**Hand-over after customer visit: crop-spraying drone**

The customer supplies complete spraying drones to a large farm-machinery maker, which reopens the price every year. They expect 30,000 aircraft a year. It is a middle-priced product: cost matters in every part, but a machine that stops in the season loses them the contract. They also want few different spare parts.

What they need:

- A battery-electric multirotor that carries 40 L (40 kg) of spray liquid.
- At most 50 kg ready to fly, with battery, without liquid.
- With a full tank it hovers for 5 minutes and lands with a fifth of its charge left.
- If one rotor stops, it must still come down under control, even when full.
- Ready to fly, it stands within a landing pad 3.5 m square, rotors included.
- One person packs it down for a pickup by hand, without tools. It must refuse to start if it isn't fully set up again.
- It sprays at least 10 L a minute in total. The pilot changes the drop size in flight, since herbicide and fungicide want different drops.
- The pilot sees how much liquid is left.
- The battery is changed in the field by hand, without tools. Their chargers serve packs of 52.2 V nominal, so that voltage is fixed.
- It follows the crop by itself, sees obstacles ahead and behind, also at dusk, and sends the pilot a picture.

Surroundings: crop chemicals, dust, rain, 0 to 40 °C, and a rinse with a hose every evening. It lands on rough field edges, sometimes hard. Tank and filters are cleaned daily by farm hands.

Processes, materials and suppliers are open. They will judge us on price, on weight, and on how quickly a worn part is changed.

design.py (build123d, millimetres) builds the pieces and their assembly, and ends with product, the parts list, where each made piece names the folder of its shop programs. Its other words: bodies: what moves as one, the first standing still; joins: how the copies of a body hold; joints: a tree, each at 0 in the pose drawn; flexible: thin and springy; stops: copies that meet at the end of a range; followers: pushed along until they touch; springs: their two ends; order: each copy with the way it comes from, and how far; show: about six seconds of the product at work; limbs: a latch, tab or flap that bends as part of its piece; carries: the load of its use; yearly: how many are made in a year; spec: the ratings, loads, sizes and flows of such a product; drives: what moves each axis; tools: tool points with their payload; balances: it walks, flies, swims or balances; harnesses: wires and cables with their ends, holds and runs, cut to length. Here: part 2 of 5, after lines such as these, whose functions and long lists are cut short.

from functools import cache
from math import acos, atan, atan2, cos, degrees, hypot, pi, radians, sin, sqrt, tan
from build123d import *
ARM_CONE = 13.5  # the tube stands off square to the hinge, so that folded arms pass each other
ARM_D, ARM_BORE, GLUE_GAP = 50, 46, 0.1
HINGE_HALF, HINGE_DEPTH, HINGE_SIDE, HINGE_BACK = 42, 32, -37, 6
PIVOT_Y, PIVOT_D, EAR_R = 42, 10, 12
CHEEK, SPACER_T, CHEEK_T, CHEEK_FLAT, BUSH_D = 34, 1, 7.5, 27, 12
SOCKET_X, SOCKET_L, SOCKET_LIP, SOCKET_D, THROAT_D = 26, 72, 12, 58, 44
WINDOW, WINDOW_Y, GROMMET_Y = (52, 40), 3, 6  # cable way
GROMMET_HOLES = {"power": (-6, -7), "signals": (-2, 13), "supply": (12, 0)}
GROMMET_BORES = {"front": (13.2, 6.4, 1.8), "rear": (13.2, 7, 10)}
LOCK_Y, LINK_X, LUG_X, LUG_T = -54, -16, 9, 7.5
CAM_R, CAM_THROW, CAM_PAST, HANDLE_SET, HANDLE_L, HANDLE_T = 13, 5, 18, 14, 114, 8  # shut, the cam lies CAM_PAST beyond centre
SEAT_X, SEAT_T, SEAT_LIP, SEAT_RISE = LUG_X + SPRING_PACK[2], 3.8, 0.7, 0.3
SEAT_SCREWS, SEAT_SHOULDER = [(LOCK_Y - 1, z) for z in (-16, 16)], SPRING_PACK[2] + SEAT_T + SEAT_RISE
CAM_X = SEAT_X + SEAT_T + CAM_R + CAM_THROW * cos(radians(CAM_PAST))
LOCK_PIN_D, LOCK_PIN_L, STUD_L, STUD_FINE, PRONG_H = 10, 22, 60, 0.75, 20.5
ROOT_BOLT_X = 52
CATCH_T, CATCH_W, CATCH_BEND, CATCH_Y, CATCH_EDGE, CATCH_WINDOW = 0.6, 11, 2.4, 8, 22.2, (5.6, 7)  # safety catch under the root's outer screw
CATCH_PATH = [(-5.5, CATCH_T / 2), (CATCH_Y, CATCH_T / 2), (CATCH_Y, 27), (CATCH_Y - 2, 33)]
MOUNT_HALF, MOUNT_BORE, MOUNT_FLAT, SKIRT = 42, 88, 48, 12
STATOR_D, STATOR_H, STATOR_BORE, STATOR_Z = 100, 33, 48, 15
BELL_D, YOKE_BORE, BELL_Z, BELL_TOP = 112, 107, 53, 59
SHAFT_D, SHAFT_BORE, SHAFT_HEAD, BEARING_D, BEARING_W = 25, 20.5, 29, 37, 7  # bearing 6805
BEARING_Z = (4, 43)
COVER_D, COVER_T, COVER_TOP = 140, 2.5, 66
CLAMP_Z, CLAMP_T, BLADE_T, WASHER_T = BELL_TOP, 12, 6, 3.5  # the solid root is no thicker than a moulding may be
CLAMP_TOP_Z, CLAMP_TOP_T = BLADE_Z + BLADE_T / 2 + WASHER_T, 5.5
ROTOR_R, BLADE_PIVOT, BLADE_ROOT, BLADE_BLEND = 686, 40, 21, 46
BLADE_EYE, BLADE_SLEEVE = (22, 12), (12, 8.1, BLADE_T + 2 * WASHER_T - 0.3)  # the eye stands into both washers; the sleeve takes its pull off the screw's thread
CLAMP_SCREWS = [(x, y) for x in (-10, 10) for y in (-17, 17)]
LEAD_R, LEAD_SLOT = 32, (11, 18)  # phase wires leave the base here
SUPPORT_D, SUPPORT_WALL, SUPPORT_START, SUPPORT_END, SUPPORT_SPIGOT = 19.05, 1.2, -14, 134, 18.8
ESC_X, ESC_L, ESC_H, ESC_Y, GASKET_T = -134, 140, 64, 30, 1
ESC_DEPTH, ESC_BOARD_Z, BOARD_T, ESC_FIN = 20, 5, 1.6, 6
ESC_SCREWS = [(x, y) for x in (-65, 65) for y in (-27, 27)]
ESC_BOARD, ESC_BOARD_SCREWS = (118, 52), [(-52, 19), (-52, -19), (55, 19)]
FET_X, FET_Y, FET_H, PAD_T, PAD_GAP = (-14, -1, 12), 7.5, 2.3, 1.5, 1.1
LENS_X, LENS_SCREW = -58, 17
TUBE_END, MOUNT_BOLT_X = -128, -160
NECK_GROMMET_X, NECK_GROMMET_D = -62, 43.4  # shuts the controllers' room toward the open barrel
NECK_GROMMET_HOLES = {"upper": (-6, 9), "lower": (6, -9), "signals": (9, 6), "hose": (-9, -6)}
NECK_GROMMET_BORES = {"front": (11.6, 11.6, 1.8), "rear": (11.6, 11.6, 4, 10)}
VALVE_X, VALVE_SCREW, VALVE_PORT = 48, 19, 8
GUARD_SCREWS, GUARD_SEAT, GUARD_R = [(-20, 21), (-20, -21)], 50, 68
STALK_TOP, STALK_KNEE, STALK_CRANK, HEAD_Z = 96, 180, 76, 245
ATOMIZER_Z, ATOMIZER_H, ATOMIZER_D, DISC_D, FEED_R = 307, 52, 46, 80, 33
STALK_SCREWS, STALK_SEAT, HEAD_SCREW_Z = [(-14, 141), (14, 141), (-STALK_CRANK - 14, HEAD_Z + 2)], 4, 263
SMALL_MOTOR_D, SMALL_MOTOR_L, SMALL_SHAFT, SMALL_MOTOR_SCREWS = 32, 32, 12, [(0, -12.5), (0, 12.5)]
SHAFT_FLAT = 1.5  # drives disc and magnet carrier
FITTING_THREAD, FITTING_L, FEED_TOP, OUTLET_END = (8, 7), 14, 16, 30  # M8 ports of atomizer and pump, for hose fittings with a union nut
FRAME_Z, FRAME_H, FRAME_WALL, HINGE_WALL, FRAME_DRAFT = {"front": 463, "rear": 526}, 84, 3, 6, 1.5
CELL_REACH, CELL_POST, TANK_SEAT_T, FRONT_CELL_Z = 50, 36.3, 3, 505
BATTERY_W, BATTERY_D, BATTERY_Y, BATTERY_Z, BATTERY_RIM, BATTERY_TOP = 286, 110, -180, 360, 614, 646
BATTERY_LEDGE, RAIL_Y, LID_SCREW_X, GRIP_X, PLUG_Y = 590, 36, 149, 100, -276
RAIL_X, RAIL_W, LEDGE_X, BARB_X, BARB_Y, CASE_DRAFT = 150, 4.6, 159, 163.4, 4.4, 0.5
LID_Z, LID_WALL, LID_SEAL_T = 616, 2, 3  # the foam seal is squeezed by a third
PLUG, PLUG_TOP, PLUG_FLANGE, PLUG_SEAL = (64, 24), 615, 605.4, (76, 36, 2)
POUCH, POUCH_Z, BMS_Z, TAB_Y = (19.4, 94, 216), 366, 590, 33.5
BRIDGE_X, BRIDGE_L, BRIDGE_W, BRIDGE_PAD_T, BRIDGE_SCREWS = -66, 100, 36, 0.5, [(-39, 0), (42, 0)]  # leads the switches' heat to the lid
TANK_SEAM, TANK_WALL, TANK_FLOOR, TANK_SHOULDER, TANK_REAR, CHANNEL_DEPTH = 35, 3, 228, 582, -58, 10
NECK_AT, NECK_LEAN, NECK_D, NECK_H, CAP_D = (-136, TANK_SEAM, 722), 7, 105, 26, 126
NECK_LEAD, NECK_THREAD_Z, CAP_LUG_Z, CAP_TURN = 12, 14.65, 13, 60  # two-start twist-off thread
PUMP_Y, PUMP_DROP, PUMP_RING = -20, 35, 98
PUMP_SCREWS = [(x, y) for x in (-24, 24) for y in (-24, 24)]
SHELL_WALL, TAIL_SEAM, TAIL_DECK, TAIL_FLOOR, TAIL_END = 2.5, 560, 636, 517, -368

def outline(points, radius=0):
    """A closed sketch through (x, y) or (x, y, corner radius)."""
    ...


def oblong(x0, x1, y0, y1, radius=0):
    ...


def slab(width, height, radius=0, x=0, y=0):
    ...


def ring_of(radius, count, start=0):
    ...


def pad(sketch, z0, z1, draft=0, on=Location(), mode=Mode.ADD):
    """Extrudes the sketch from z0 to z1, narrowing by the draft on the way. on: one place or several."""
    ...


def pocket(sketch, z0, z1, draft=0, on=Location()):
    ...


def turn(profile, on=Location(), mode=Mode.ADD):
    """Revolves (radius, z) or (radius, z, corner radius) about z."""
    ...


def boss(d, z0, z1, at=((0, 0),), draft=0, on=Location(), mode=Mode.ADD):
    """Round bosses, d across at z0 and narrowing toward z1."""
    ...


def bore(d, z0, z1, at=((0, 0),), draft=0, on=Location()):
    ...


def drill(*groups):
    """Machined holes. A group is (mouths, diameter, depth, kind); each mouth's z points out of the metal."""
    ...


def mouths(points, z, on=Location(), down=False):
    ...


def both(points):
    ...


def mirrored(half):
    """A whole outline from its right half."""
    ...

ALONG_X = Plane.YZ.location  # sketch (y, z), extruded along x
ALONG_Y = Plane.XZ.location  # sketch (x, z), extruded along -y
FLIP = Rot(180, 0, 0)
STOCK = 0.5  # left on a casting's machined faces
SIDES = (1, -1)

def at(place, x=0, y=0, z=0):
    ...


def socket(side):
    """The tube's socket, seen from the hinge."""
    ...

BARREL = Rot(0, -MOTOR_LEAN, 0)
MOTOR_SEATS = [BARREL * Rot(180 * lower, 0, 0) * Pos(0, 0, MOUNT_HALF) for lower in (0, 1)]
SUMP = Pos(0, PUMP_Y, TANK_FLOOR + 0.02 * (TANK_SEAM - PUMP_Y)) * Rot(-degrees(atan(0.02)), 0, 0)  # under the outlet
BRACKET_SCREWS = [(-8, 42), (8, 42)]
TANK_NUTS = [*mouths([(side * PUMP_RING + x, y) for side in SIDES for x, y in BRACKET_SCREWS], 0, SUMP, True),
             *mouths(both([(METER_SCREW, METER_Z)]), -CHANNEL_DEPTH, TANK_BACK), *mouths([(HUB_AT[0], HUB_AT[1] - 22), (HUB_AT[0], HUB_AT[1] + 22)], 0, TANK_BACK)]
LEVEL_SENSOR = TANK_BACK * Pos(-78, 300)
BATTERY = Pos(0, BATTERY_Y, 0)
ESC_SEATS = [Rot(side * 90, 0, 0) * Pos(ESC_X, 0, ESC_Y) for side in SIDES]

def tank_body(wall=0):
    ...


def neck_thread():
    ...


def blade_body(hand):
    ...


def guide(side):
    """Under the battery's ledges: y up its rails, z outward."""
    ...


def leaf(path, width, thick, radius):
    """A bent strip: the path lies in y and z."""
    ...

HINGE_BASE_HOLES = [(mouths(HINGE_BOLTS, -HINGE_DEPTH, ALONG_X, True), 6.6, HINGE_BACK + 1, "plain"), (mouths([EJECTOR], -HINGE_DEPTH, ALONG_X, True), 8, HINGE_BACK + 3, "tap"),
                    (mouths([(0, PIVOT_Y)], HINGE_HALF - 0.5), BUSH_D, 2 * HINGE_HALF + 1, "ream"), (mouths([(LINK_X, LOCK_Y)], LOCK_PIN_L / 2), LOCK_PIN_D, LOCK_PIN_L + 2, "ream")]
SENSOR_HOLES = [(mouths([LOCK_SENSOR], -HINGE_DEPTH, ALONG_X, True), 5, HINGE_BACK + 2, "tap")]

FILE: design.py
def make_hinge_base(blank=False):
    fork, floor = CHEEK + SPACER_T, HINGE_BACK - HINGE_DEPTH
    with BuildPart(mode=Mode.PRIVATE) as plan:
        pad(oblong(-HINGE_DEPTH, 0, -70, 70), -50, 50)
        boss(2 * EAR_R, -50, 50, [(0, PIVOT_Y)])
    with BuildPart() as part:
        pad(oblong(HINGE_SIDE, PIVOT_Y + EAR_R + 1, -HINGE_HALF, HINGE_HALF, 2), -HINGE_DEPTH, EAR_R + 1, 1, ALONG_X)
        add(plan.part, mode=Mode.INTERSECT)
        pocket(oblong(HINGE_SIDE + 4.5, 70, STOCK - fork, fork - STOCK, 4), EAR_R + 1, floor, 1.5, ALONG_X)
        pad(oblong(LOCK_Y - 10, HINGE_SIDE + 3, -12, 12, 2), -HINGE_DEPTH, floor - 1, 1.5, ALONG_X)
        for side in SIDES:  # lugs of the lock link
            pad(slab(28, LUG_T, 2, LOCK_Y + 4.5, side * (LOCK_PIN_L - LUG_T) / 2), -HINGE_DEPTH, LINK_X + 10, 1, ALONG_X)
        pocket(slab(*WINDOW, 10, WINDOW_Y), floor, -HINGE_DEPTH, 3, ALONG_X)
        if not blank:
            pocket(oblong(CHEEK_FLAT - 8, 80, -fork, fork, 6.35), EAR_R + 1, -EAR_R - 2, on=ALONG_X)
            drill(*HINGE_BASE_HOLES, *SENSOR_HOLES)
    return part.part


def root_screws(side):
    return [socket(side) * Pos(ROOT_BOLT_X, 0, 0) * Rot(90 * k, 0, 0) * Pos(0, 0, 31) for k in SIDES]


def root_holes(side):
    return [([Pos(0, PIVOT_Y, 0) * Rot(180 * k, 0, 0) * Pos(0, 0, CHEEK) for k in (0, 1)], PIVOT_D, 9, "ream"), (root_screws(side), 5, 8.5, "tap"),
            (mouths(SEAT_SCREWS, 0, ALONG_X, True), 4, LUG_X + 2, "tap")]


def make_arm_root(side, blank=False):
    tube, back, inner = socket(side) * ALONG_X, SOCKET_X + 5.5, CHEEK - CHEEK_T
    with BuildPart(mode=Mode.PRIVATE) as plan:
        pad(outline([(0, -40), (back + 1, -40), (back + 1, 26), (8, PIVOT_Y + 8.5), (0, PIVOT_Y)]), -50, 50)
        boss(2 * EAR_R, -50, 50, [(0, PIVOT_Y)])
    with BuildPart() as part:
        for reach in (-HINGE_SIDE - 1.5, -PIVOT_Y - EAR_R - 1):
            pad(outline([(-15, -CHEEK - 0.9), (0, -CHEEK - 1.3), (back, -CHEEK - 1.3, 4), (back, CHEEK + 1.3, 4), (0, CHEEK + 1.3), (-15, CHEEK + 0.9)]), 0, reach, 0.8, ALONG_Y)
        add(plan.part, mode=Mode.INTERSECT)
        turn([(0, -4), (SOCKET_D / 2, -4), (SOCKET_D / 2, SOCKET_L - 6), (SOCKET_D / 2 - 1.5, SOCKET_L), (0, SOCKET_L)], tube * Rot(0, 0, 90))
        boss(12, -5, 0, draft=3, on=root_screws(side))
        for k in SIDES:  # prongs that carry the cam's seat
            pad(slab(LUG_X + 0.2, PRONG_H, 1.5, LUG_X / 2 + 0.1, k * (LOCK_PIN_L / 2 - LUG_T + PRONG_H / 2)), 34, 8 - LOCK_Y, 0.7, ALONG_Y)
        pocket(outline([(-20, -inner - 1.2), (SOCKET_X, -inner - 0.4, 1), (SOCKET_X, inner + 0.4, 1), (-20, inner + 1.2)]), -PIVOT_Y - EAR_R - 1, 29, 0.6, ALONG_Y)
        bore(THROAT_D, SOCKET_LIP + 1, -8, draft=1.5, on=tube)
        bore(ARM_D - 0.6 if blank else ARM_D + 2 * GLUE_GAP, SOCKET_L, SOCKET_LIP + STOCK * blank, draft=1.2 * blank, on=tube)
        if not blank:
            for k in SIDES:
                pocket(oblong(-20, 40, CHEEK_FLAT, 60), k * CHEEK, k * 40)
            drill(*root_holes(side))
    return part.part


def make_grommet(outer, holes):
    with BuildPart() as part:  # slit, so that the cables are laid in from the rim
        for side in SIDES:
            boss(outer, 0, side * HINGE_WALL / 2, draft=1)
        for (x, y), d in holes:
            bore(d, -HINGE_WALL, HINGE_WALL, [(x, y)])
            pocket(oblong(0, outer, -0.6, 0.6), -HINGE_WALL, HINGE_WALL, on=Pos(x, y) * Rot(0, 0, degrees(atan2(y, x))))
    return part.part


def make_cable_grommet(end):
    return make_grommet(ARM_BORE + 0.1, zip(GROMMET_HOLES.values(), GROMMET_BORES[end]))


def make_mount_grommet(end):
    return make_grommet(NECK_GROMMET_D, zip(NECK_GROMMET_HOLES.values(), NECK_GROMMET_BORES[end]))


HANDLE_HOLES = [(mouths([(0, 0)], LOCK_PIN_L / 2), LOCK_PIN_D, LOCK_PIN_L + 2, "ream")]
CAM_SIDE = CAM_THROW * sin(radians(CAM_PAST - HANDLE_SET))


def catch_seat(side):
    """Under the root's outer screw, seen from the hinge: y toward the hinge."""
    return root_screws(side)[0] * Rot(0, 0, 90)


def handle_window(side):
    """The catch's seat and its window, seen from the handle."""
    catch = (Pos(CAM_X, LOCK_Y, 0) * Rot(0, 0, HANDLE_SET)).inverse() * catch_seat(side)
    x, _, z = at(catch, 0, CATCH_Y, CATCH_EDGE)
    return catch, Pos(x, 0, z) * Rot(0, side * ARM_CONE, 0) * ALONG_Y


def make_lock_handle(side, blank=False):
    half, slope = LOCK_PIN_L / 2, -side * tan(radians(ARM_CONE))
    knee, drop = slope * 34, slope * (HANDLE_L + 6)
    grip = outline([(0, -half + 1.6), (9, -half + 1.6, 6), (25, knee - 10.5, 15), (HANDLE_L, drop - 9, 5), (HANDLE_L, drop + 9, 5), (25, knee + 10.5, 15), (9, half - 1.6, 6), (0, half - 1.6)])
    catch, window = handle_window(side)
    x = window.position.X
    with BuildPart() as part:
        turn([(0, -half), (CAM_R - 1, -half + 0.3), (CAM_R, -half + 1.3), (CAM_R, half - 1.3), (CAM_R - 1, half - 0.3), (0, half)], Pos(-CAM_THROW * cos(radians(CAM_PAST - HANDLE_SET)), -CAM_SIDE) * Rot(0, 0, 180))
        pad(grip, CAM_SIDE, HANDLE_T, 1.5, ALONG_Y)
        pocket(outline([(15, -7), (HANDLE_L - x - 4, -6), (HANDLE_L - x - 4, 6), (15, 7)], 2), 0, 5, 3, window)
        pocket(outline([(-2.5, -7, 1), (11, -7, 1), (11, 7, 1), (-2.5, 7, 1), (-2.5, 2.1), (1.8, 2.1), (1.8, -2.1), (-2.5, -2.1)]), 0, HANDLE_T + 0.5, 2, window)  # window and tooth for the safety catch
        pocket(outline([(CATCH_Y - 3, CATCH_EDGE - 1), (CATCH_Y + 6, CATCH_EDGE - 9), (CATCH_Y - 3, CATCH_EDGE - 9)]), -3, 3, on=catch * ALONG_X)  # the tooth's ramp
        pocket(outline([(CATCH_Y - 3, CATCH_EDGE - 0.2), (CATCH_Y + 1.2, CATCH_EDGE - 0.2), (CATCH_Y + 1.5, CATCH_EDGE + 2), (CATCH_Y - 3, CATCH_EDGE + 2)]), -3, 3, on=catch * ALONG_X)  # its square back
        for k in SIDES:  # slot for the stud
            pocket(oblong(-20, 6 if k > 0 else 9, LUG_T - half, half - LUG_T), CAM_SIDE, 14 * k, -2, ALONG_Y)
        if not blank:
            drill(*HANDLE_HOLES)
    return part.part


def make_cam_seat():
    low, heel = -CAM_THROW * sin(radians(CAM_PAST)), HINGE_SIDE - LOCK_Y + 0.7
    with BuildPart() as part:  # its lip keeps the link from swinging out until the cam is open
        pad(outline([(-8, -24, 5), (4, -24, 5), (heel, -14, 3), (heel, 14, 3), (4, 24, 5), (-8, 24, 5), (-8, 3.5, 1), (3.6, 3.5, 3), (3.6, -3.5, 3), (-8, -3.5, 1)]), 0, SEAT_T + SEAT_LIP, 1)
        pocket(outline([(low - 4.6, SEAT_T + SEAT_LIP), (low - 2.4, SEAT_T), (20, SEAT_T), (20, SEAT_T + SEAT_LIP)]), -25, 25, on=ALONG_Y)
        bore(5.3, 0, SEAT_T + SEAT_LIP, [(y - LOCK_Y, z) for y, z in SEAT_SCREWS], 1)
        for k in SIDES:
            pocket(slab(30, 20, 0, 0, 21 * k), SEAT_T, SEAT_T + SEAT_LIP)
    return part.part


def make_safety_catch():
    with BuildPart() as part:
        leaf(CATCH_PATH, CATCH_W, CATCH_T, CATCH_BEND)
        bore(5.2, 0, CATCH_T)
        pocket(slab(*CATCH_WINDOW, 0.5, 0, CATCH_EDGE - CATCH_WINDOW[1] / 2), 1 - CATCH_Y, -1 - CATCH_Y, on=ALONG_Y)
    return part.part


LOCK_PIN = [(0, -LOCK_PIN_L / 2), (4.45, -LOCK_PIN_L / 2), (4.95, 0.5 - LOCK_PIN_L / 2), (4.95, LOCK_PIN_L / 2 - 0.5), (4.45, LOCK_PIN_L / 2), (0, LOCK_PIN_L / 2)]
LOCK_PIN_HOLES = [(mouths([(0, 0)], 4.95, ALONG_X), 6, 12.5, "tap")]


def make_lock_pin():
    with BuildPart() as part:
        turn(LOCK_PIN, Rot(0, 0, 90))
        drill(*LOCK_PIN_HOLES)
    return part.part


# ==== Motor mount, controllers and guards
SKIRT_SCREWS = [Rot(0, 0, angle) * Pos(MOUNT_FLAT, 0, -SKIRT / 2) * Rot(0, 90, 0) for angle in (30, 150, 210, 330)]
TUBE_SCREWS = [Rot(180 * k, 0, 0) * Pos(MOUNT_BOLT_X, 0, ESC_H / 2 + 0.5) for k in (0, 1)]
VALVE = BARREL * Pos(VALVE_X, 0, 0) * ALONG_X
GUARD_SEATS = [BARREL * Rot(180 * k, 0, 0) * ALONG_Y for k in (0, 1)]
MOUNT_HOLES = [([seat * screw for seat in MOTOR_SEATS for screw in SKIRT_SCREWS], 5.5, 5.5, "plain"), (TUBE_SCREWS, 5, 10, "tap"),
               ([m for seat in ESC_SEATS for m in mouths(ESC_SCREWS, 0, seat)], 3, 10, "tap"), (mouths([(0, -VALVE_SCREW), (0, VALVE_SCREW)], 0, VALVE), 3, 12, "tap"),
               ([m for seat in GUARD_SEATS for m in mouths(GUARD_SCREWS, GUARD_SEAT, seat)], 4, 9, "tap")]
CARRIER_END = [(59.5, -29), (67, -21.8), (67, 21.8), (59.5, 29)]
LATTICE = [[(-9, 27), (9, 27), (0, 13)], [(15, 26), (27, 26), (27, 17), (8, 9)], [(-14, 14), (-7, 9), (-12, 3), (-23, 3), (-23, 12)]]


def barrel_room(blank):
    """Half of the hourglass inside the mount."""
    seat = MOUNT_BORE / 2
    return [(0, 0), (35.8, 0), (36.6, 10), (seat - 1.5, MOUNT_HALF - SKIRT - 1), *([(seat - 0.4, MOUNT_HALF + STOCK)] if blank else [(seat, MOUNT_HALF - SKIRT - 1), (seat, MOUNT_HALF + STOCK)]), (0, MOUNT_HALF + STOCK)]


def make_motor_mount(blank=False):
    start, face, ring = ESC_X - ESC_L / 2, MOUNT_HALF + STOCK * blank, MOUNT_HALF - SKIRT - 1
    with BuildPart() as part:
        for side in SIDES:  # carrier of the two controllers
            pad(slab(ESC_L + 1, ESC_H + 1, 5, ESC_X), 0, side * ESC_Y, 1, ALONG_Y)
        pocket(outline([(3, -29), *((-x, y) for x, y in CARRIER_END), (3, 29)], 2), 0, -21, 1.5, ESC_SEATS)
        boss(SOCKET_D - 1.5, start + 1, TUBE_END + 1, on=ALONG_X * Rot(0, 0, 90))
        pocket(outline([(9, -29), *CARRIER_END, (9, 29)], 2), 0, -ESC_Y, 1.5, ESC_SEATS)
        boss(52, ESC_X + ESC_L / 2 - 2, -20, on=ALONG_X * Rot(0, 0, 90))
        turn([(0, -ring), (47, -ring), (40.5, -10), (40.5, 10), (47, ring), (0, ring)], BARREL)
        for k in SIDES:
            pad(outline(ring_of(MOUNT_FLAT / cos(pi / 6), 6), 34), k * ring, k * face, on=BARREL)
            turn([(47, k * ring), (52, k * ring), (52, k * (ring + 2))], BARREL, Mode.SUBTRACT)
            pad(outline([(-66, -29), (-40, -31), (-44, 28), (-66, 29)]), 0, 2.5 * k, 2, ALONG_Y)  # gussets
            for z in (-VALVE_SCREW, VALVE_SCREW):
                pad(oblong(38, VALVE_X, z - 4.5, z + 4.5, 1), 0, 5 * k, 1, BARREL * ALONG_Y)
        boss(10, 28, GUARD_SEAT, GUARD_SCREWS, 1.5, GUARD_SEATS)
        turn(barrel_room(blank), [BARREL, BARREL * FLIP], Mode.SUBTRACT)
        for window in (*LATTICE, *([(x, -z) for x, z in w] for w in LATTICE), [(12, 0), (24, 9), (24, -9)], [(29, -11), (60, -11), (60, 11), (29, 11)]):
            pocket(outline(window, 2), 0 if window[0][0] > 25 else 25, 50, -1, GUARD_SEATS)
        bore(THROAT_D + 1, TUBE_END - 1, -22, draft=0.8, on=ALONG_X * Rot(0, 0, 90))
        bore(ARM_D - 0.6 if blank else ARM_D + 2 * GLUE_GAP, start - 1, TUBE_END - STOCK * blank, draft=0.6 * blank, on=ALONG_X * Rot(0, 0, 90))
        if not blank:
            pocket(slab(90, 90), start, start - 2, on=ALONG_X)
            drill(*MOUNT_HOLES)
    return part.part


LENS_SCREWS = [(LENS_X, -LENS_SCREW), (LENS_X, LENS_SCREW)]
ESC_ROOM = mirrored([(57, -29, 2), (67, -19, 2), (67, 19, 2), (57, 29, 2)])
ESC_HOLES = [(mouths(ESC_SCREWS, 0, down=True), 3.4, ESC_DEPTH + 1, "plain"), (mouths(ESC_BOARD_SCREWS, ESC_BOARD_Z + BOARD_T, down=True), 3, 8, "tap"), (mouths(LENS_SCREWS, ESC_DEPTH), 3, 8, "tap")]


def make_controller_case(blank=False):
    roof, board = ESC_DEPTH - 2.5, ESC_BOARD_Z + BOARD_T
    with BuildPart() as part:
        pad(slab(ESC_L, ESC_H, 5), 0, ESC_DEPTH, 1)
        pad(slab(2.4, ESC_H - 2), ESC_DEPTH, ESC_DEPTH + ESC_FIN, 4, [Pos(x, 0, 0) for x in range(-46, 48, 6)])
        boss(5.6, ESC_DEPTH, ESC_DEPTH + ESC_FIN - 0.5, [(-22, y) for y in (-27, 27)], 4)  # ejector bosses and cross ribs among the fins
        pad(slab(12, 2.4, 0, 14), ESC_DEPTH, ESC_DEPTH + ESC_FIN - 2, 4, [Pos(0, y, 0) for y in (-14, 14)])
        pad(slab(16, 38, 3, 59), ESC_DEPTH, ESC_DEPTH + 3, 25)
        pocket(outline(ESC_ROOM), 0, roof, 2)
        boss(7.5, roof, board, ESC_BOARD_SCREWS, 2)
        boss(7.5, roof, roof - 4, LENS_SCREWS, 2)
        for y in (-FET_Y, FET_Y):  # ribs that take the transistors' heat
            pad(slab(38, 5, 1, FET_X[1], y), roof, board + FET_H + PAD_GAP, 2)
        pocket(slab(7, 20, 2, LENS_X), ESC_DEPTH, roof, 3)
        if not blank:
            drill(*ESC_HOLES)
    return part.part


GASKET_RIM = 1.5


def make_controller_gasket():
    with BuildPart() as part:
        pad(slab(ESC_L + GASKET_RIM, ESC_H + GASKET_RIM, 5), 0, GASKET_T)
        pocket(outline(ESC_ROOM), 0, GASKET_T)
        bore(3.4, 0, GASKET_T, ESC_SCREWS)
    return part.part


LENS_GASKET, LENS_WINDOW = (18, 47), [(-4.5, -11), (4.5, -11), (4.5, 11), (-4.5, 11)]


def make_lens_gasket():
    with BuildPart() as part:
        pad(slab(*LENS_GASKET, 4), 0, GASKET_T)
        pocket(outline(LENS_WINDOW), 0, GASKET_T)
        bore(3.4, 0, GASKET_T, [(0, -LENS_SCREW), (0, LENS_SCREW)])
    return part.part


def make_lamp_lens():
    with BuildPart() as part:
        pad(slab(17, 46, 4), 0, 2, 2)
        pad(slab(15, 27, 3), 2, 8, 5)
        fillet(part.edges().group_by(Axis.Z)[-1], 2)
        pocket(slab(11, 23, 1.5), 0, 6, 5)
        bore(3.4, 0, 2, [(0, -LENS_SCREW), (0, LENS_SCREW)])
    return part.part


def make_motor_guard():
    """One half; the motors' axis is y."""
    half = [(GUARD_R - SHELL_WALL, 31.3, 6), (55.4, 45.1), (53.5, 45.6), (53.5, 48), (57, 47.2, 2), (GUARD_R, 32, 8)]
    skin = half + [(p[0], -p[1], *p[2:]) for p in reversed(half)]
    with BuildPart(mode=Mode.PRIVATE) as wells:
        boss(14, GUARD_SEAT, GUARD_R, GUARD_SCREWS, -1)
        boss(2 * GUARD_R - 1, -30, 30, on=ALONG_Y, mode=Mode.INTERSECT)
    with BuildPart() as part:
        turn(skin, ALONG_Y)
        split(bisect_by=Plane.XY)
        add(wells.part)
        pocket(oblong(-80, -56, -39, 39), 0, 40, 2)  # way for the arm
        bore(9, GUARD_SEAT + SHELL_WALL, GUARD_R, GUARD_SCREWS, -1)
        bore(4.5, GUARD_SEAT, GUARD_SEAT + SHELL_WALL, GUARD_SCREWS)
    return part.part


# ==== Motor and rotor
COVER_SCREWS, COVER_FLANGE = ring_of(22.2, 3), 5
TOWER_TOP = BEARING_Z[1] + BEARING_W
BASE_HOLES = [([screw * Pos(0, 0, MOUNT_BORE / 2 - MOUNT_FLAT) for screw in SKIRT_SCREWS], 5, 8.5, "tap"), (mouths(COVER_SCREWS, 0, down=True), 3, 8, "tap")]


BEARING_SEAT, SUPPORT_SEAT = BEARING_D - 0.02, SUPPORT_SPIGOT - 0.04  # N7 for the 6805 bearings; press fit of the support tube's turned end


def make_motor_base(blank=False):
    skirt, seat, race, shoulder = MOUNT_BORE / 2 - 0.03, STATOR_BORE / 2 - 0.02, BEARING_SEAT / 2, BEARING_Z[0] + BEARING_W
    cast = [(race - 0.4, -STOCK), (37.8, -STOCK), (38.4, -SKIRT), (skirt + 0.4, -SKIRT), (skirt + 0.7, -STOCK), (50, -STOCK), (49.8, 4), (26.3, 4), (26, STATOR_Z + STOCK), (seat + 0.9, STATOR_Z + STOCK),
            (seat + 0.3, TOWER_TOP), (race - 0.4, TOWER_TOP), (race - 0.8, BEARING_Z[1] + STOCK), (17.2, BEARING_Z[1] + STOCK), (16.3, shoulder - STOCK), (race - 1, shoulder - STOCK)]
    with BuildPart() as part:
        turn(cast)
        pocket(slab(*LEAD_SLOT, 5, LEAD_R), 4, -STOCK, 3, [Rot(0, 0, 60 * k) for k in range(6)])  # phase wires and cooling air
        if not blank:
            turn([(skirt - 0.6, -SKIRT), (skirt, 0.6 - SKIRT), (skirt, 0), (52, 0), (52, -SKIRT)], mode=Mode.SUBTRACT)
            turn([(0, -1), (26, -1), (26, 0), (race + 0.5, 0), (race, 0.5), (race, shoulder), (0, shoulder)], mode=Mode.SUBTRACT)
            turn([(0, BEARING_Z[1]), (race, BEARING_Z[1]), (race, TOWER_TOP - 0.5), (race + 0.5, TOWER_TOP), (0, TOWER_TOP)], mode=Mode.SUBTRACT)
            turn([(seat - 0.6, TOWER_TOP), (seat, TOWER_TOP - 0.6), (seat, STATOR_Z), (28, STATOR_Z), (28, TOWER_TOP)], mode=Mode.SUBTRACT)
            drill(*BASE_HOLES)
    return part.part


BELL_HOLES = [(mouths(CLAMP_SCREWS, BELL_TOP), 5, 9.5, "tap")]
BELL_BORE = SHAFT_D - 0.04


def make_motor_bell(blank=False):
    spigot, rim, hole = YOKE_BORE / 2 - 0.03, BELL_D / 2, BELL_BORE / 2
    with BuildPart() as part:
        turn([(hole - 0.4, TOWER_TOP - STOCK), (14.3, TOWER_TOP - STOCK), (14.5, 51.5), (25, 51.5), (27, 56), (49.7, 56, 1), (50.2, 49), (spigot + 0.4, 49), (spigot + 0.6, BELL_Z - STOCK), (rim, BELL_Z - STOCK), (rim - 0.3, BELL_TOP, 1), (hole - 0.9, BELL_TOP)])
        pocket(outline([(31, -6), (46, -11), (46, 11), (31, 6)], 3), BELL_TOP, 56, 3, [Rot(0, 0, 22.5 + 45 * k) for k in range(8)])  # vents
        if not blank:
            turn([(spigot - 0.5, 49), (spigot, 49.5), (spigot, BELL_Z), (rim + 1, BELL_Z), (rim + 1, 49)], mode=Mode.SUBTRACT)
            turn([(0, 49), (16, 49), (16, TOWER_TOP), (hole + 0.3, TOWER_TOP), (hole, TOWER_TOP + 0.3), (hole, 60), (0, 60)], mode=Mode.SUBTRACT)
            drill(*BELL_HOLES)
    return part.part


SHAFT_END, GROOVE_D, GROOVE_W = 0.7, 23.9, 1.3  # groove for circlip DIN 471 25


def make_rotor_shaft():
    r, groove = SHAFT_D / 2, BEARING_Z[0]
    with BuildPart() as part:
        turn([(SHAFT_BORE / 2, SHAFT_END), (r - 0.5, SHAFT_END), (r, SHAFT_END + 0.5), (r, groove - GROOVE_W), (GROOVE_D / 2, groove - GROOVE_W), (GROOVE_D / 2, groove), (r, groove),
              (r, BELL_TOP), (SHAFT_HEAD / 2, BELL_TOP), (SHAFT_HEAD / 2, BELL_TOP + 2.5), (SHAFT_BORE / 2, BELL_TOP + 2.5)])
    return part.part


SET_SCREWS = [Pos(0, 0, -9.5) * Rot(90 * side, 0, 0) * Pos(0, 0, 12.3) for side in SIDES]  # their ends stand in holes of the support tube
BEARING_COVER_HOLES = [([screw * Pos(0, 0, 0.4) for screw in SET_SCREWS], 3, 5, "tap")]


def make_bearing_cover(blank=False):
    r = SUPPORT_SPIGOT / 2
    with BuildPart() as part:
        turn([(8.3, SUPPORT_START - 2), (12.4, SUPPORT_START - 2), (12.8, -COVER_FLANGE, 1.5), (25.3, -COVER_FLANGE), (25.5, 0), (18.35, 0), (18.2, 2), (16.5, 2), (16.3, 0), (r - 0.3, 0), (r - 0.8, SUPPORT_START + STOCK), (8.4, SUPPORT_START + STOCK)])
        bore(3.7, -COVER_FLANGE, 0, COVER_SCREWS, 2)
        if not blank:
            bore(SUPPORT_SEAT, 0, SUPPORT_START)
            drill(*BEARING_COVER_HOLES)
    return part.part


PEG_D, PEG_Z = 4, 128
SUPPORT_HOLES = [([Pos(0, 0, PEG_Z) * Rot(90 * side, 0, 0) * Pos(0, 0, SUPPORT_D / 2) for side in SIDES], PEG_D + 0.1, 3, "plain"), ([screw * Pos(0, 0, -2.9) for screw in SET_SCREWS], 3.2, 3, "plain")]


def make_support_tube():
    with BuildPart() as part:  # stands still inside the lower rotor's shaft
        turn([(0, SUPPORT_START), (SUPPORT_SPIGOT / 2, SUPPORT_START), (SUPPORT_SPIGOT / 2, 1), (SUPPORT_D / 2, 2), (SUPPORT_D / 2, SUPPORT_END), (0, SUPPORT_END)])
        bore(SUPPORT_D - 2 * SUPPORT_WALL, SUPPORT_START, SUPPORT_END)
        drill(*SUPPORT_HOLES)
    return part.part


PIVOTS = [(-BLADE_PIVOT, 0), (BLADE_PIVOT, 0)]


def make_cooling_cover():
    r, under = COVER_D / 2, COVER_TOP - COVER_T
    with BuildPart() as part:
        turn([(26, under), (r, under), (r - 0.2, COVER_TOP, 1.5), (26, COVER_TOP)])
        vanes = [Rot(0, 0, 15 + 30 * k) for k in range(12)]
        pad(oblong(48, r - 1, -0.9, 0.9), under, BELL_TOP, 1, vanes)
        pad(oblong(57.5, r - 1, -0.9, 0.9), under, BELL_TOP - 3, 1, [Rot(0, 0, 15) * vane for vane in vanes])
        bore(17, under, COVER_TOP, PIVOTS)
    return part.part


CLAMP_PLAN = mirrored([(14, -26, 10), (BLADE_PIVOT + 15, -14, 11), (BLADE_PIVOT + 15, 14, 11), (14, 26, 10)])
CLAMP_BASE_HOLES = [(mouths(CLAMP_SCREWS, CLAMP_TOP_Z), 5.3, CLAMP_TOP_Z - CLAMP_Z + 1, "plain"), (mouths(PIVOTS, CLAMP_Z + CLAMP_T), 8, 15.5, "tap")]
CLAMP_TOP_HOLES = [(mouths(CLAMP_SCREWS, CLAMP_TOP_T), 5.3, CLAMP_TOP_T + 1, "plain"), (mouths(PIVOTS, CLAMP_TOP_T), 8.1, CLAMP_TOP_T + 1, "plain")]


def make_clamp_base(blank=False):
    with BuildPart() as part:
        pad(outline(CLAMP_PLAN), COVER_TOP, CLAMP_Z + CLAMP_T, 2)
        for end in (CLAMP_Z, CLAMP_TOP_Z):
            boss(35, COVER_TOP, end, draft=1.5)
            boss(10, COVER_TOP, end, CLAMP_SCREWS, 1.5)
        boss(16, COVER_TOP, CLAMP_Z + 1.5, PIVOTS, 3)
        bore(6.2, CLAMP_Z + CLAMP_T, CLAMP_Z, PIVOTS, 1.5)
        bore(5, CLAMP_Z, CLAMP_TOP_Z, CLAMP_SCREWS, 1)
        bore(SHAFT_HEAD + 0.3, CLAMP_Z, CLAMP_TOP_Z, draft=2)
        if not blank:
            drill(*CLAMP_BASE_HOLES)
    return part.part


def make_clamp_top(blank=False):
    with BuildPart() as part:
        pad(outline(CLAMP_PLAN), 0, 4, 3)
        pad(slab(34, 47, 8), 4, CLAMP_TOP_T, 5)
        pad(slab(2 * BLADE_PIVOT + 20, 20, 9), 4, CLAMP_TOP_T, 5)
        bore(24, CLAMP_TOP_T, 0, draft=3)
        if not blank:
            drill(*CLAMP_TOP_HOLES)
    return part.part


def make_hub_cap():
    with BuildPart() as part:  # keeps rain out of the upper shafts
        turn([(10, 0), (26, 0), (25.9, 2, 1), (13, 2), (11.5, 5.5, 2), (0, 5.5), (0, 3.5), (9.5, 3.5)])
        bore(5.4, 0, 2, CLAMP_SCREWS)
    return part.part

def make_blade(hand):
    plan = outline([(-BLADE_ROOT, -BLADE_ROOT, 18), (20, -BLADE_ROOT, 20), (BLADE_BLEND, -12), (BLADE_BLEND, 12), (20, BLADE_ROOT, 20), (-BLADE_ROOT, BLADE_ROOT, 18)])
    with BuildPart() as part:
        for side in SIDES:
            pad(plan, 0, side * BLADE_T / 2, 1)
            boss(BLADE_EYE[0], 0, side * BLADE_EYE[1] / 2, draft=1)
            pocket(outline([(19, side * BLADE_T / 2), (BLADE_BLEND, side * 0.8), (BLADE_BLEND, side * BLADE_T / 2)]), -25, 25, on=ALONG_Y)  # the root sinks into the neck without a step
        add(blade_body(hand))
        bore(BLADE_SLEEVE[0] + 0.15, BLADE_EYE[1] / 2, -BLADE_EYE[1] / 2, draft=-0.5)
    return part.part


# ==== Stalk and atomizer
@cache
def stalk_body(wall=0):
    knee, head, seam = Vector(0, 0, STALK_KNEE), Vector(8 - STALK_CRANK, 0, HEAD_Z), Rot(0, 0, 77)
    with BuildPart(mode=Mode.PRIVATE) as body:
        with BuildLine() as path:
            FilletPolyline((0, 0, 140), knee, head, radius=24)
        with BuildSketch(seam * Plane.XY.offset(140)):
            Circle(16 - wall)
        sweep(path=path.wire())
        if wall:
            grip, seat = SUPPORT_D / 2 + 0.02, ATOMIZER_D / 2
            turn([(0, 90), (grip, 90), (grip, 108), (16, 113), (16, 151), (12, 156), (0, 156)], seam)
            turn([(0, 228.5), (1.5, 228.5), (13.3, 230.5), (seat - 0.45, 239.6), (seat - 0.45, ATOMIZER_Z - ATOMIZER_H), (seat - 0.23, 280), (0, 280)], Pos(-STALK_CRANK, 0, 0) * seam * seam)
        else:
            turn([(0, STALK_TOP - 2), (12.5, STALK_TOP + 0.6), (13.2, 107), (18.5, 111), (18.5, 152), (15, 157), (0, 157)], seam)
            turn([(0, 226), (1.5, 226), (14.5, 228), (25.5, 238.5), (25.5, 270.5), (0, 275)], Pos(-STALK_CRANK, 0, 0) * seam * seam)
    return body.part


HOSE_GAP = oblong(FEED_R - STALK_CRANK - 7, FEED_R - STALK_CRANK + 12, 217, 257, 2)


def make_stalk_half(side):
    """side 1 takes the screws' heads, side -1 their threads."""
    grip = SUPPORT_D / 2 + 0.02
    with BuildPart(mode=Mode.PRIVATE) as room:
        add(stalk_body(SHELL_WALL))
        turn([(grip, PEG_Z - 2.2), (17, PEG_Z - 2.7), (17, PEG_Z + 2.7), (grip, PEG_Z + 2.2)], Rot(0, 0, 90 * side), Mode.SUBTRACT)  # rib round the support tube
        bore(8.6 if side > 0 else 6, -side, 30 * side, STALK_SCREWS, -0.7, ALONG_Y)
    with BuildPart() as part:
        add(stalk_body())
        boss(9, 20 * side, 26 * side, [(-STALK_CRANK, HEAD_SCREW_Z)], 2, ALONG_Y)
        add(room.part, mode=Mode.SUBTRACT)
        split(bisect_by=Plane.XZ, keep=Keep.TOP if side > 0 else Keep.BOTTOM)
        boss(PEG_D, side * (grip + 0.5), side * (grip - SUPPORT_WALL), [(0, PEG_Z)], on=ALONG_Y)  # keys it to the support tube
        pocket(HOSE_GAP, 0, 6 * side, 2, ALONG_Y)
        bore(3.2, 20 * side, 27 * side, [(-STALK_CRANK, HEAD_SCREW_Z)], -1, ALONG_Y)
        if side > 0:
            bore(3.4, 0, STALK_SEAT, STALK_SCREWS, 1, ALONG_Y)
            bore(6, STALK_SEAT, 27, STALK_SCREWS, -0.7, ALONG_Y)
        else:
            bore(2.4, 0, -8.5, STALK_SCREWS[:2], 0.5, ALONG_Y)
            bore(2.4, 0, -17, STALK_SCREWS[2:], 0.5, ALONG_Y)
    return part.part


def feed_plan(width):
    return oblong(-width / 2, FEED_R + width / 2 - 2, -width / 2, width / 2, width / 2 - 0.5)


FEED_HOLES = [(mouths([(FEED_R, 0)], FEED_TOP), FITTING_THREAD[0], FITTING_THREAD[1] + 1, "tap")]


def make_atomizer_housing(blank=False):
    r = ATOMIZER_D / 2
    with BuildPart() as part:
        boss(ATOMIZER_D, 0, ATOMIZER_H, draft=0.5)
        pad(feed_plan(18), 0, 3, 1)
        bore(ATOMIZER_D - 5, ATOMIZER_H, 3, draft=0.5)
        pad(slab(6.8, 4.4, 1, 0, 19.7), 3, ATOMIZER_H, 0.5, [Location(), Rot(0, 0, 180)])  # for two screws that pin it in the stalk, in shear
        boss(13, 3, FEED_TOP, [(FEED_R, 0)], 1)  # inlet
        pad(feed_plan(18), 0, -6, 1)
        pocket(feed_plan(14), -6, 0, 1)  # feed channel
        boss(8.4, 0, -7, draft=1)  # sleeve round the shaft
        bore(5.6, 3, -7)
        bore(6.7, 0, FEED_TOP, [(FEED_R, 0)], 0.5)
        bore(3.4, 0, 3, SMALL_MOTOR_SCREWS)
        bore(2.3, -r, r, [(0, ATOMIZER_Z - HEAD_SCREW_Z)], on=ALONG_Y)
        if not blank:
            drill(*FEED_HOLES)
    return part.part


def make_feed_plate():
    with BuildPart() as part:
        pad(feed_plan(17.8), -6, -8, 2)
        pad(feed_plan(13.8), -6, -5.2, 2)
        bore(12, -8, -5)
    return part.part


def make_atomizer_disc():
    with BuildPart() as part:
        turn([(2.05, -16), (DISC_D / 2, -16), (DISC_D / 2 - 1, -14), (5, -14), (4, 3 - SMALL_SHAFT), (2.05, 3 - SMALL_SHAFT)])
        pad(oblong(SHAFT_FLAT + 0.05, 3, -2, 2), -16, 3 - SMALL_SHAFT)
        pad(oblong(13, DISC_D / 2 - 2, -0.7, 0.7), -14, -11, 1, [Rot(0, 0, 30 * k) for k in range(12)])
    return part.part


def make_disc_ring():
    with BuildPart() as part:
        turn([(11, -12), (12.85, -12), (12.9, -11), (DISC_D / 2, -11), (DISC_D / 2 - 0.5, -9.4), (11.1, -9.4)])
    return part.part


# ==== Tank and pumps
OUTLET_D, GLAND_D, GLAND_START, GLAND_END, PORT_D = 24, 30, 21, 34, 22
GLAND_BORE, GLAND_DEPTH = 25.05, 2.7  # squeezes a 21 x 2 O-ring by a fifth onto the pump's inlet
FILTER_L, RUN_OUT, WELL_THREAD, NUT_THREAD = 18, 4.5, 15, (-11, -0.3)  # the fittings' threads are cut after moulding
TANK_HOLES = [([SUMP * FLIP], OUTLET_D + 0.5, 5, "plain"), (TANK_NUTS, 6, 5, "plain"), ([LEVEL_SENSOR], 16, 5, "plain")]


def make_tank():
    with BuildPart() as part:
        add(tank_body())
        neck_thread()
        add(tank_body(TANK_WALL), mode=Mode.SUBTRACT)
        drill(*TANK_HOLES)
    return part.part


def make_tank_seat():
    with BuildPart() as part:  # spin-welded to the tank; 2 of play all round a load cell's button lets the tank grow and shrink
        turn([(0, 0), (11, 0), (11.1, -3.5), (13.3, -6), (14.8, -6), (15, TANK_SEAT_T), (0, TANK_SEAT_T)])
    return part.part


STRAINER_T, STRAINER_FLOOR, MESH_R, CAP_SEAL_T = 2, -48, 38.5, 2
STRAINER_Z = NECK_H + CAP_SEAL_T - 0.4  # its rim lies between two seals
CAP_ROOF = STRAINER_Z + STRAINER_T + CAP_SEAL_T - 0.4
LUG_WINDOWS = (oblong(-5.6, 5.6, NECK_D / 2 - 0.4, NECK_D / 2 + 3), CAP_ROOF + 3, CAP_LUG_Z, 1, [Location(), Rot(0, 0, 180)])  # the tool reaches the lugs through them


def make_tank_cap():
    r = NECK_D / 2
    with BuildPart() as part:
        turn([(r + 2.5, 8), (CAP_D / 2, 8), (CAP_D / 2 - 0.05, 11), (r + 5.9, 11), (r + 5.5, CAP_ROOF + 3, 2), (6.2, CAP_ROOF + 3), (6.1, CAP_ROOF),
              (r - 9, CAP_ROOF), (r - 9, CAP_ROOF - 1.5), (r - 7, CAP_ROOF - 1.5), (r - 6.95, CAP_ROOF), (r + 2.3, CAP_ROOF)])
        pad(slab(5, 4, 1, r + 7.1), 11, CAP_ROOF, 1.5, [Rot(0, 0, 15 + 30 * k) for k in range(12)])  # grips
        pad(oblong(32, r, -1.2, 1.2), CAP_ROOF + 3, CAP_ROOF + 7, 2, [Rot(0, 0, 60 * k) for k in range(6)])
        pad(oblong(-5, 5, r + 0.2, r + 3), CAP_LUG_Z, CAP_LUG_Z - 3, 1, LUG_WINDOWS[-1])
        pocket(*LUG_WINDOWS)
    return part.part


def make_flat_ring(outer, inner, thick):
    with BuildPart() as part:
        boss(outer, 0, thick)
        bore(inner, 0, thick)
    return part.part


NECK_SEAL = (NECK_D + 0.1, NECK_D - 9, CAP_SEAL_T)
CAP_SEAL, OUTLET_SEAL, DRAIN_SEAL = (NECK_D + 0.1, NECK_D - 15.8, CAP_SEAL_T), (34, OUTLET_D, 2), (GLAND_D - 2, 12, 2)


def make_filler_strainer():
    r = NECK_D / 2
    with BuildPart() as part:
        turn([(0, -50), (r - 12, -50, 4), (r - 4.5, 0), (r - 0.5, 0), (r - 0.6, STRAINER_T), (r - 6.2, STRAINER_T), (r - 13.3, STRAINER_FLOOR + 3),
              (MESH_R, STRAINER_FLOOR + 2), (MESH_R - 0.04, STRAINER_FLOOR), (0, STRAINER_FLOOR)])
        pocket(outline([(9, -2.3), (32, -11.8), (34, 0), (32, 11.8), (9, 2.3)], 1.5), STRAINER_FLOOR, -50, 2, [Rot(0, 0, 45 * k) for k in range(8)])  # its spokes carry the mesh
    return part.part


def make_outlet_filter(blank=False):
    r = OUTLET_D / 2
    stem = [(r + 0.2, -FILTER_L), (r + 0.4, 0)] if blank else [(r - 1, -FILTER_L), (r, 1 - FILTER_L), (r, 0)]
    with BuildPart() as part:
        turn([(9, -FILTER_L), *stem, (19, 0), (18.9, 2.5), (0, 2.5), (0, 0), (8.8, 0)])
        pocket(outline([(0.8, 0.8), (8.5, 0.8), (7.5, 4.1), (4.1, 7.5), (0.8, 8.5)]), 0, 2.5, 1, [Rot(0, 0, 90 * k) for k in range(4)])  # a coarse grate: the fine screen lies behind the drain cap
        pad(oblong(10.5, 18, -1.2, 1.2), 2.5, 9, 2, [Rot(0, 0, 90 * k) for k in range(4)])
    return part.part


MANIFOLD_PORTS = [Rot(0, 90, 0), Rot(0, -90, 0), Rot(90, 0, 0)]
DRAIN_END, MANIFOLD_TOP = 40, PUMP_DROP - OUTLET_SEAL[2] + 0.3
PORT_ENDS = (GLAND_END, GLAND_END, DRAIN_END)
SCREEN_D, SCREEN_SEAT, WELL_FLOOR, PORT_FLOOR = 16, 2.5, 7, 9.5  # the well feeds the screen's open end, and both pumps draw from round it
MANIFOLD_WELL = [(0, MANIFOLD_TOP), (OUTLET_D / 2 - 0.68, MANIFOLD_TOP), (OUTLET_D / 2 - 0.87, WELL_FLOOR), (0, WELL_FLOOR)]
DOWNPIPE = mirrored([(7.2, SCREEN_SEAT - 0.3), (7.2, 8.1), (3, 10.5)])
SCREEN_ROOM = [(0, DRAIN_END), (PORT_D / 2 + 0.35, DRAIN_END), (PORT_D / 2, 0), (SCREEN_D / 2 + 0.15, 0), (SCREEN_D / 2 + 0.1, -SCREEN_SEAT), (0, -SCREEN_SEAT)]


def manifold_well():
    """Its floor follows the tubes that cross below it."""
    with BuildPart(mode=Mode.PRIVATE) as well:
        turn(MANIFOLD_WELL, Rot(0, 0, 90))
        bore(PORT_D + 4, -SCREEN_SEAT, 20, on=MANIFOLD_PORTS[2])
        bore(19.2, 6.5, 20, on=MANIFOLD_PORTS[:2])
        pad(outline(DOWNPIPE), 14, -9.5, 0.5)
    return well.part


def make_manifold(blank=False):
    r = GLAND_D / 2
    with BuildPart() as part:
        turn([(0, MANIFOLD_TOP), (15, MANIFOLD_TOP), (15.3, 0), (15, -14.5, 8), (0, -14.5)], Rot(0, 0, 90))
        for port, end, neck, start in zip(MANIFOLD_PORTS, PORT_ENDS, (10.8, 10.8, 13.5), (11, 11, 0)):
            turn([(0, start), (neck, start), (neck, GLAND_START - 3), (r, GLAND_START), (r, end - 3.2), (r - 1.2, end - 2), (r - 1.2, end), (0, end)], port)
        add(manifold_well(), mode=Mode.SUBTRACT)
        turn(SCREEN_ROOM, MANIFOLD_PORTS[2], Mode.SUBTRACT)
        turn([(0, GLAND_END), (PORT_D / 2 + 0.2, GLAND_END), (PORT_D / 2, 21.5), (7.8, 19.5), (7.6, PORT_FLOOR), (0, PORT_FLOOR)], MANIFOLD_PORTS[:2], Mode.SUBTRACT)
        bore(GLAND_BORE, GLAND_END, GLAND_END - GLAND_DEPTH, draft=0.5, on=MANIFOLD_PORTS[:2])
        if not blank:
            bore(OUTLET_D, MANIFOLD_TOP, MANIFOLD_TOP - WELL_THREAD)
    return part.part


def make_ring_nut(hole=PORT_D + 0.4, blank=False):
    r, mouth = GLAND_D / 2, NUT_THREAD[0]
    with BuildPart() as part:
        turn([(r - 0.68, mouth), (r + 7, mouth), (r + 6.97, -9), (r + 3.3, -9), (r + 3, 5, 1), (hole / 2, 5), (hole / 2, 2), (r - 0.8, 2)])
        pad(slab(4.4, 3, 0.8, r + 4.4), -9, 3.5, 1, [Rot(0, 0, 15 + (30 if hole else 60) * k) for k in range(12 if hole else 6)])
        if not blank:
            bore(GLAND_D, *NUT_THREAD)
    return part.part


CASING_END, SHELL_T, BULKHEAD, HOUSING_END, PUMP_END = 72, 2.5, 120, 140, 162
SPINDLE_SEAT, SPIDER_Z, SPINDLE_Z = 4.06, 47, (55, 60)  # the 4 mm spindle slips into the shell and into a spider in the inlet
PUMP_OUTLET = Pos(13, 0, 59.5) * Rot(-90, 0, 0)
VOLUTE = [(0, 22), (8.7, 22), (8.45, SPIDER_Z), (8.55, 52.5), (24, 52.5, 1), (24.3, CASING_END - 1.6), (26.6, CASING_END - 1.6), (26.65, CASING_END), (0, CASING_END)]
OUTLET_HOLES = [([PUMP_OUTLET * Pos(0, 0, OUTLET_END)], FITTING_THREAD[0], FITTING_THREAD[1] + 1, "tap")]
CAP_SCREWS, OUTLET_SLIDE = [(-22.5, 0), (22.5, 0)], (5.5, 20.3)


def make_pump_casing(blank=False):
    with BuildPart() as part:
        pad(slab(60, 60, 7), CASING_END, CASING_END - 4, 1)
        pocket(outline([(12, CASING_END - 4), (31, CASING_END - 3.6), (31, CASING_END - 4)]), *OUTLET_SLIDE, on=ALONG_X)
        turn([(0, 22), (PORT_D / 2 - 0.2, 22), (PORT_D / 2 + 0.05, 50), (26.7, 50, 2), (27.2, CASING_END), (0, CASING_END)], Rot(0, 0, 180))
        boss(13, 0, OUTLET_END, draft=0.7, on=PUMP_OUTLET)
        turn(VOLUTE, Rot(0, 0, 180), Mode.SUBTRACT)
        bore(6.7, OUTLET_END, 10, draft=0.5, on=PUMP_OUTLET)
        boss(7.8, SPIDER_Z, SPINDLE_Z[1], draft=1)
        pad(oblong(3, 9.5, -0.9, 0.9), SPIDER_Z, 52, 1, [Rot(0, 0, 120 * k) for k in range(3)])
        bore(SPINDLE_SEAT, *SPINDLE_Z)
        bore(4, SPIDER_Z, SPINDLE_Z[0] - 2, draft=1)
        bore(3.8, CASING_END - 4, CASING_END, PUMP_SCREWS, -1)
        if not blank:
            drill(*OUTLET_HOLES)
    return part.part


def make_pump_shell():
    with BuildPart() as part:  # parts the liquid from the outer magnets
        pad(slab(60, 60, 7), CASING_END, CASING_END + SHELL_T, 1)
        turn([(0, CASING_END), (22, CASING_END), (22.1, 69), (23.9, 69), (24, CASING_END), (24, 73), (14.7, 73), (14.4, 97), (0, 97)])
        turn([(0, 69), (13.2, 69), (12.9, 95), (4.2, 95), (4.1, 90.3), (SPINDLE_SEAT / 2, 90.3), (SPINDLE_SEAT / 2, 95.5), (0, 95.5)], mode=Mode.SUBTRACT)
        bore(3.8, CASING_END, CASING_END + SHELL_T, PUMP_SCREWS)
    return part.part


IMPELLER_HOLES = [(mouths([(0, 0)], 90), 4.2, 29, "plain")]


def make_impeller(blank=False):
    with BuildPart() as part:
        turn([(1.6, 62), (4.5, 62), (4.6, 64), (21.45, 64), (21.5, 66), (6.1, 66), (6, 76), (5.03, 76), (4.9, 90), (1.9, 90)])
        pad(outline([(7, 0), (14, 1.5), (20, -3), (20.6, -1.4), (14.3, 3.4), (6.6, 1.8)]), 64, 53.5, 0.7, [Rot(0, 0, 60 * k) for k in range(6)])
        if not blank:
            drill(*IMPELLER_HOLES)
    return part.part


def make_magnet_carrier():
    hub = BULKHEAD + 3 - SMALL_SHAFT
    with BuildPart() as part:
        turn([(20.1, 76), (22.5, 76), (22, hub - 4, 2), (5.1, hub - 4), (5, hub), (2.05, hub), (2.05, hub - 7), (18.9, hub - 7), (19.1, 90), (19.97, 90)])
        pad(oblong(SHAFT_FLAT + 0.05, 3, -2, 2), hub - 7, hub)
    return part.part


def make_pump_housing():
    start = CASING_END + SHELL_T
    with BuildPart() as part:
        pad(slab(60, 60, 7), start, start + 3, 1)
        boss(55, start, HOUSING_END, draft=0.5)
        boss(8.5, start, start + 13, PUMP_SCREWS, 1)
        pad(oblong(26, 31, -1, 1), start, start + 12, 1, [Rot(0, 0, 45 + 90 * k) for k in range(4)])
        bore(50, start, BULKHEAD, draft=0.5)
        bore(49, HOUSING_END, BULKHEAD + 3, draft=0.5)
        boss(6.4, BULKHEAD + 3, HOUSING_END, CAP_SCREWS, 0.5)
        bore(2.9, start, start + 11, PUMP_SCREWS, 0.5)
        bore(2.4, HOUSING_END, BULKHEAD + 3, CAP_SCREWS, 0.5)
        bore(8, BULKHEAD, BULKHEAD + 3)
        bore(3.4, BULKHEAD, BULKHEAD + 3, SMALL_MOTOR_SCREWS)
    return part.part


PUMP_HOOD = [(-28, -12), (-12, -28), (16, -28), (48, -14), (48, 14), (16, 28), (-12, 28), (-28, 12)]


def make_pump_cap():
    """An angular hood; x is up."""
    plan, top = outline(PUMP_HOOD, 8), PUMP_END - 3
    with BuildPart(mode=Mode.PRIVATE) as room:
        pad(Face(plan.outer_wire().offset_2d(-SHELL_WALL)), HOUSING_END, top - 2, 10)
        bore(10.4, HOUSING_END, top, CAP_SCREWS, -1)
    with BuildPart() as part:
        pad(plan, HOUSING_END, top, 10)
        add(room.part, mode=Mode.SUBTRACT)
        bore(13, top - 2, top, draft=2)
        bore(6.4, HOUSING_END + SHELL_WALL, top, CAP_SCREWS, -1)
        bore(3.2, HOUSING_END, HOUSING_END + SHELL_WALL, CAP_SCREWS)
    return part.part


COLLAR_SCREW, COLLAR_EAR, COLLAR_SLIT = [(0, -36)], (-8, 11), (-4, -2.5)


def make_pump_bracket():
    """A slit collar, seen from the pump's axis, under the tank's floor."""
    top = PUMP_DROP - 1
    with BuildPart() as part:
        for side in SIDES:
            boss(62, 0, 7 * side, draft=1, on=ALONG_X)
            pad(outline([(0, top - 4), (12, top - 1), (49, top - 1), (49, top - 8), (18, -24), (0, 0)]), 0, 1.5 * side, 1, ALONG_X)
            pad(oblong(11, 50, top - 4.1, top + 0.1), 0, 14 * side, 1, ALONG_X)
            pad(oblong(-34, -28, COLLAR_EAR[0] + 0.5, COLLAR_EAR[1] - 0.5), 0, 1.7 * side, 1, ALONG_X)
        boss(7.4, *COLLAR_EAR, COLLAR_SCREW)
        for side in SIDES:
            bore(54.6, 0, 15 * side, draft=-0.6, on=ALONG_X)
            pocket(oblong(-42, -25, *COLLAR_SLIT), 0, 8 * side, -1, ALONG_X)
        bore(3.8, COLLAR_EAR[0] - 1, COLLAR_SLIT[0] + 0.5, COLLAR_SCREW)
        bore(2.9, COLLAR_SLIT[0], COLLAR_EAR[1] - 2, COLLAR_SCREW, 0.6)
        bore(4.6, top + 1, top - 5, BRACKET_SCREWS, 1)
    return part.part


# ==== Battery
LID_SCREWS = [(x, y) for x in (-LID_SCREW_X, LID_SCREW_X) for y in (-RAIL_Y, RAIL_Y)]
SOCKET_SCREWS = both([(48, PLUG_Y - BATTERY_Y)])
SOCKET, SOCKET_TOP, BUTTON_AT, LID_VENT, BUMPER_H = (76, 34), 636, (50, 32), (120, 32), 19
LID_PLAN = mirrored([(BATTERY_W / 2, BATTERY_D / 2, 8), (BATTERY_W / 2, -BATTERY_D / 2, 8), (72, -BATTERY_D / 2, 8), (66, -120, 8)])
LID_SEAL_HOLES = [(BATTERY_W - 9, BATTERY_D - 9, 4, 0, 0), (PLUG[0] + 3, PLUG[1] + 3, 2, 0, PLUG_Y - BATTERY_Y)]
LID_SEAL_EYE = 9  # clears the bosses under the socket
BRIDGE_Z = BMS_Z + BOARD_T + BRIDGE_PAD_T
BRIDGE_H = BATTERY_TOP - LID_WALL - BRIDGE_Z
BRIDGE_BORE = (BRIDGE_W - 5, BRIDGE_H - 10, 3)
BRIDGE_TOP_SCREWS = [(-14, 0), (34, 0)]
BRIDGE_HOLES = [(mouths(BRIDGE_TOP_SCREWS, BRIDGE_H / 2) + mouths(BRIDGE_SCREWS, -BRIDGE_H / 2, down=True), 3, 7, "tap"), (mouths([(-GRIP_X - BRIDGE_X, 0)], BRIDGE_H / 2), 10, 6, "plain")]
BMS_SCREWS, LID_BRIDGE_SCREWS = ([(BRIDGE_X + x, y) for x, y in spots] for spots in (BRIDGE_SCREWS, BRIDGE_TOP_SCREWS))
LID_HOLES = [(mouths(both([(GRIP_X, 0)]), BATTERY_TOP), 4, 9.5, "tap"), (mouths(LID_SCREWS, LID_Z + 3), 3.8, 4, "plain")]


def make_battery_case():
    ends, floor = [Location(), Rot(0, 0, 180)], BATTERY_Z + 3
    with BuildPart(mode=Mode.PRIVATE) as ledges:  # they rest on the guide; the middle pair carries the latch's barbs
        for y in (RAIL_Y, 20, BARB_Y):
            pad(oblong(138, BARB_X if y == BARB_Y else LEDGE_X, -2.5, 2.5, 0.6), BATTERY_RIM, BATTERY_LEDGE - 1, CASE_DRAFT, [Pos(0, k * y, 0) for k in SIDES])
        pocket(outline([(LEDGE_X - 0.2, 580), (LEDGE_X - 0.2, BATTERY_RIM - 13), (BARB_X, BATTERY_RIM - 2), (170, BATTERY_RIM - 2), (170, 580)]), -10, 10, on=ALONG_Y)
        pocket(oblong(-50, 50, -9, 0), -20, 20, on=BATTERY.inverse() * guide(1) * Rot(1, 0, 0))
    with BuildPart() as part:
        pad(slab(BATTERY_W, BATTERY_D, 8), BATTERY_RIM, BATTERY_Z, CASE_DRAFT)
        pad(outline(mirrored([(72.3, 3 - BATTERY_D / 2, 0), LID_PLAN[3]])), BATTERY_RIM, BATTERY_RIM - SHELL_WALL, CASE_DRAFT)  # floor of the head
        add([end * ledges.part for end in ends])
        boss(8, BATTERY_RIM, BATTERY_RIM - 14, LID_SCREWS, CASE_DRAFT)
        for y in (-RAIL_Y, RAIL_Y):
            pad(slab(2 * RAIL_X, RAIL_W, 0, 0, y), BATTERY_LEDGE + 0.5, BATTERY_Z + 50, CASE_DRAFT)  # rails
        pocket(outline([(141.5, BATTERY_Z + 49), (152, BATTERY_Z + 49), (152, BATTERY_Z + 79)]), -40, 40, on=[end * ALONG_Y for end in ends])  # their lead-in
        for y in (-20, -BARB_Y, BARB_Y, 20):
            pad(slab(BATTERY_W + 5, RAIL_W, 0, 0, y), BATTERY_LEDGE + 0.5, BATTERY_Z + 50, CASE_DRAFT)
        pad(slab(7, BATTERY_D + 1.6), BATTERY_RIM, BATTERY_Z + BUMPER_H, CASE_DRAFT, [Pos(x, 0, 0) for x in range(-126, 127, 14)])  # cooling ribs
        pocket(slab(BATTERY_W - 5, BATTERY_D - 5, 5.5), BATTERY_RIM, floor, CASE_DRAFT)
        boss(8, BATTERY_RIM, LID_Z, LID_SCREWS, 2)  # they set the seal's squeeze
        boss(8, BATTERY_RIM, SOCKET_TOP - 4, SOCKET_SCREWS, 1)
        pocket(slab(*LID_SEAL_HOLES[1]), BATTERY_RIM, BATTERY_RIM - SHELL_WALL, -30)  # funnel for the plug
        bore(2.9, LID_Z, LID_Z - 12, LID_SCREWS, CASE_DRAFT)
        bore(2.9, SOCKET_TOP - 4, BATTERY_RIM, SOCKET_SCREWS, CASE_DRAFT)
    return part.part


def make_battery_bumper():
    with BuildPart() as part:
        pad(oblong(104, BATTERY_W / 2 + 2, -BATTERY_D / 2 - 2, BATTERY_D / 2 + 2, 5), BATTERY_Z + BUMPER_H, BATTERY_Z - 4, 2)
        pocket(slab(BATTERY_W, BATTERY_D, 8), BATTERY_RIM, BATTERY_Z, 0.5)
    return part.part


CELL_PAD = (14 * POUCH[0], POUCH[1], POUCH_Z - BATTERY_Z - 3)


def make_cell_pad():
    with BuildPart() as part:
        pad(slab(*CELL_PAD[:2], 4), 0, CELL_PAD[2])
    return part.part
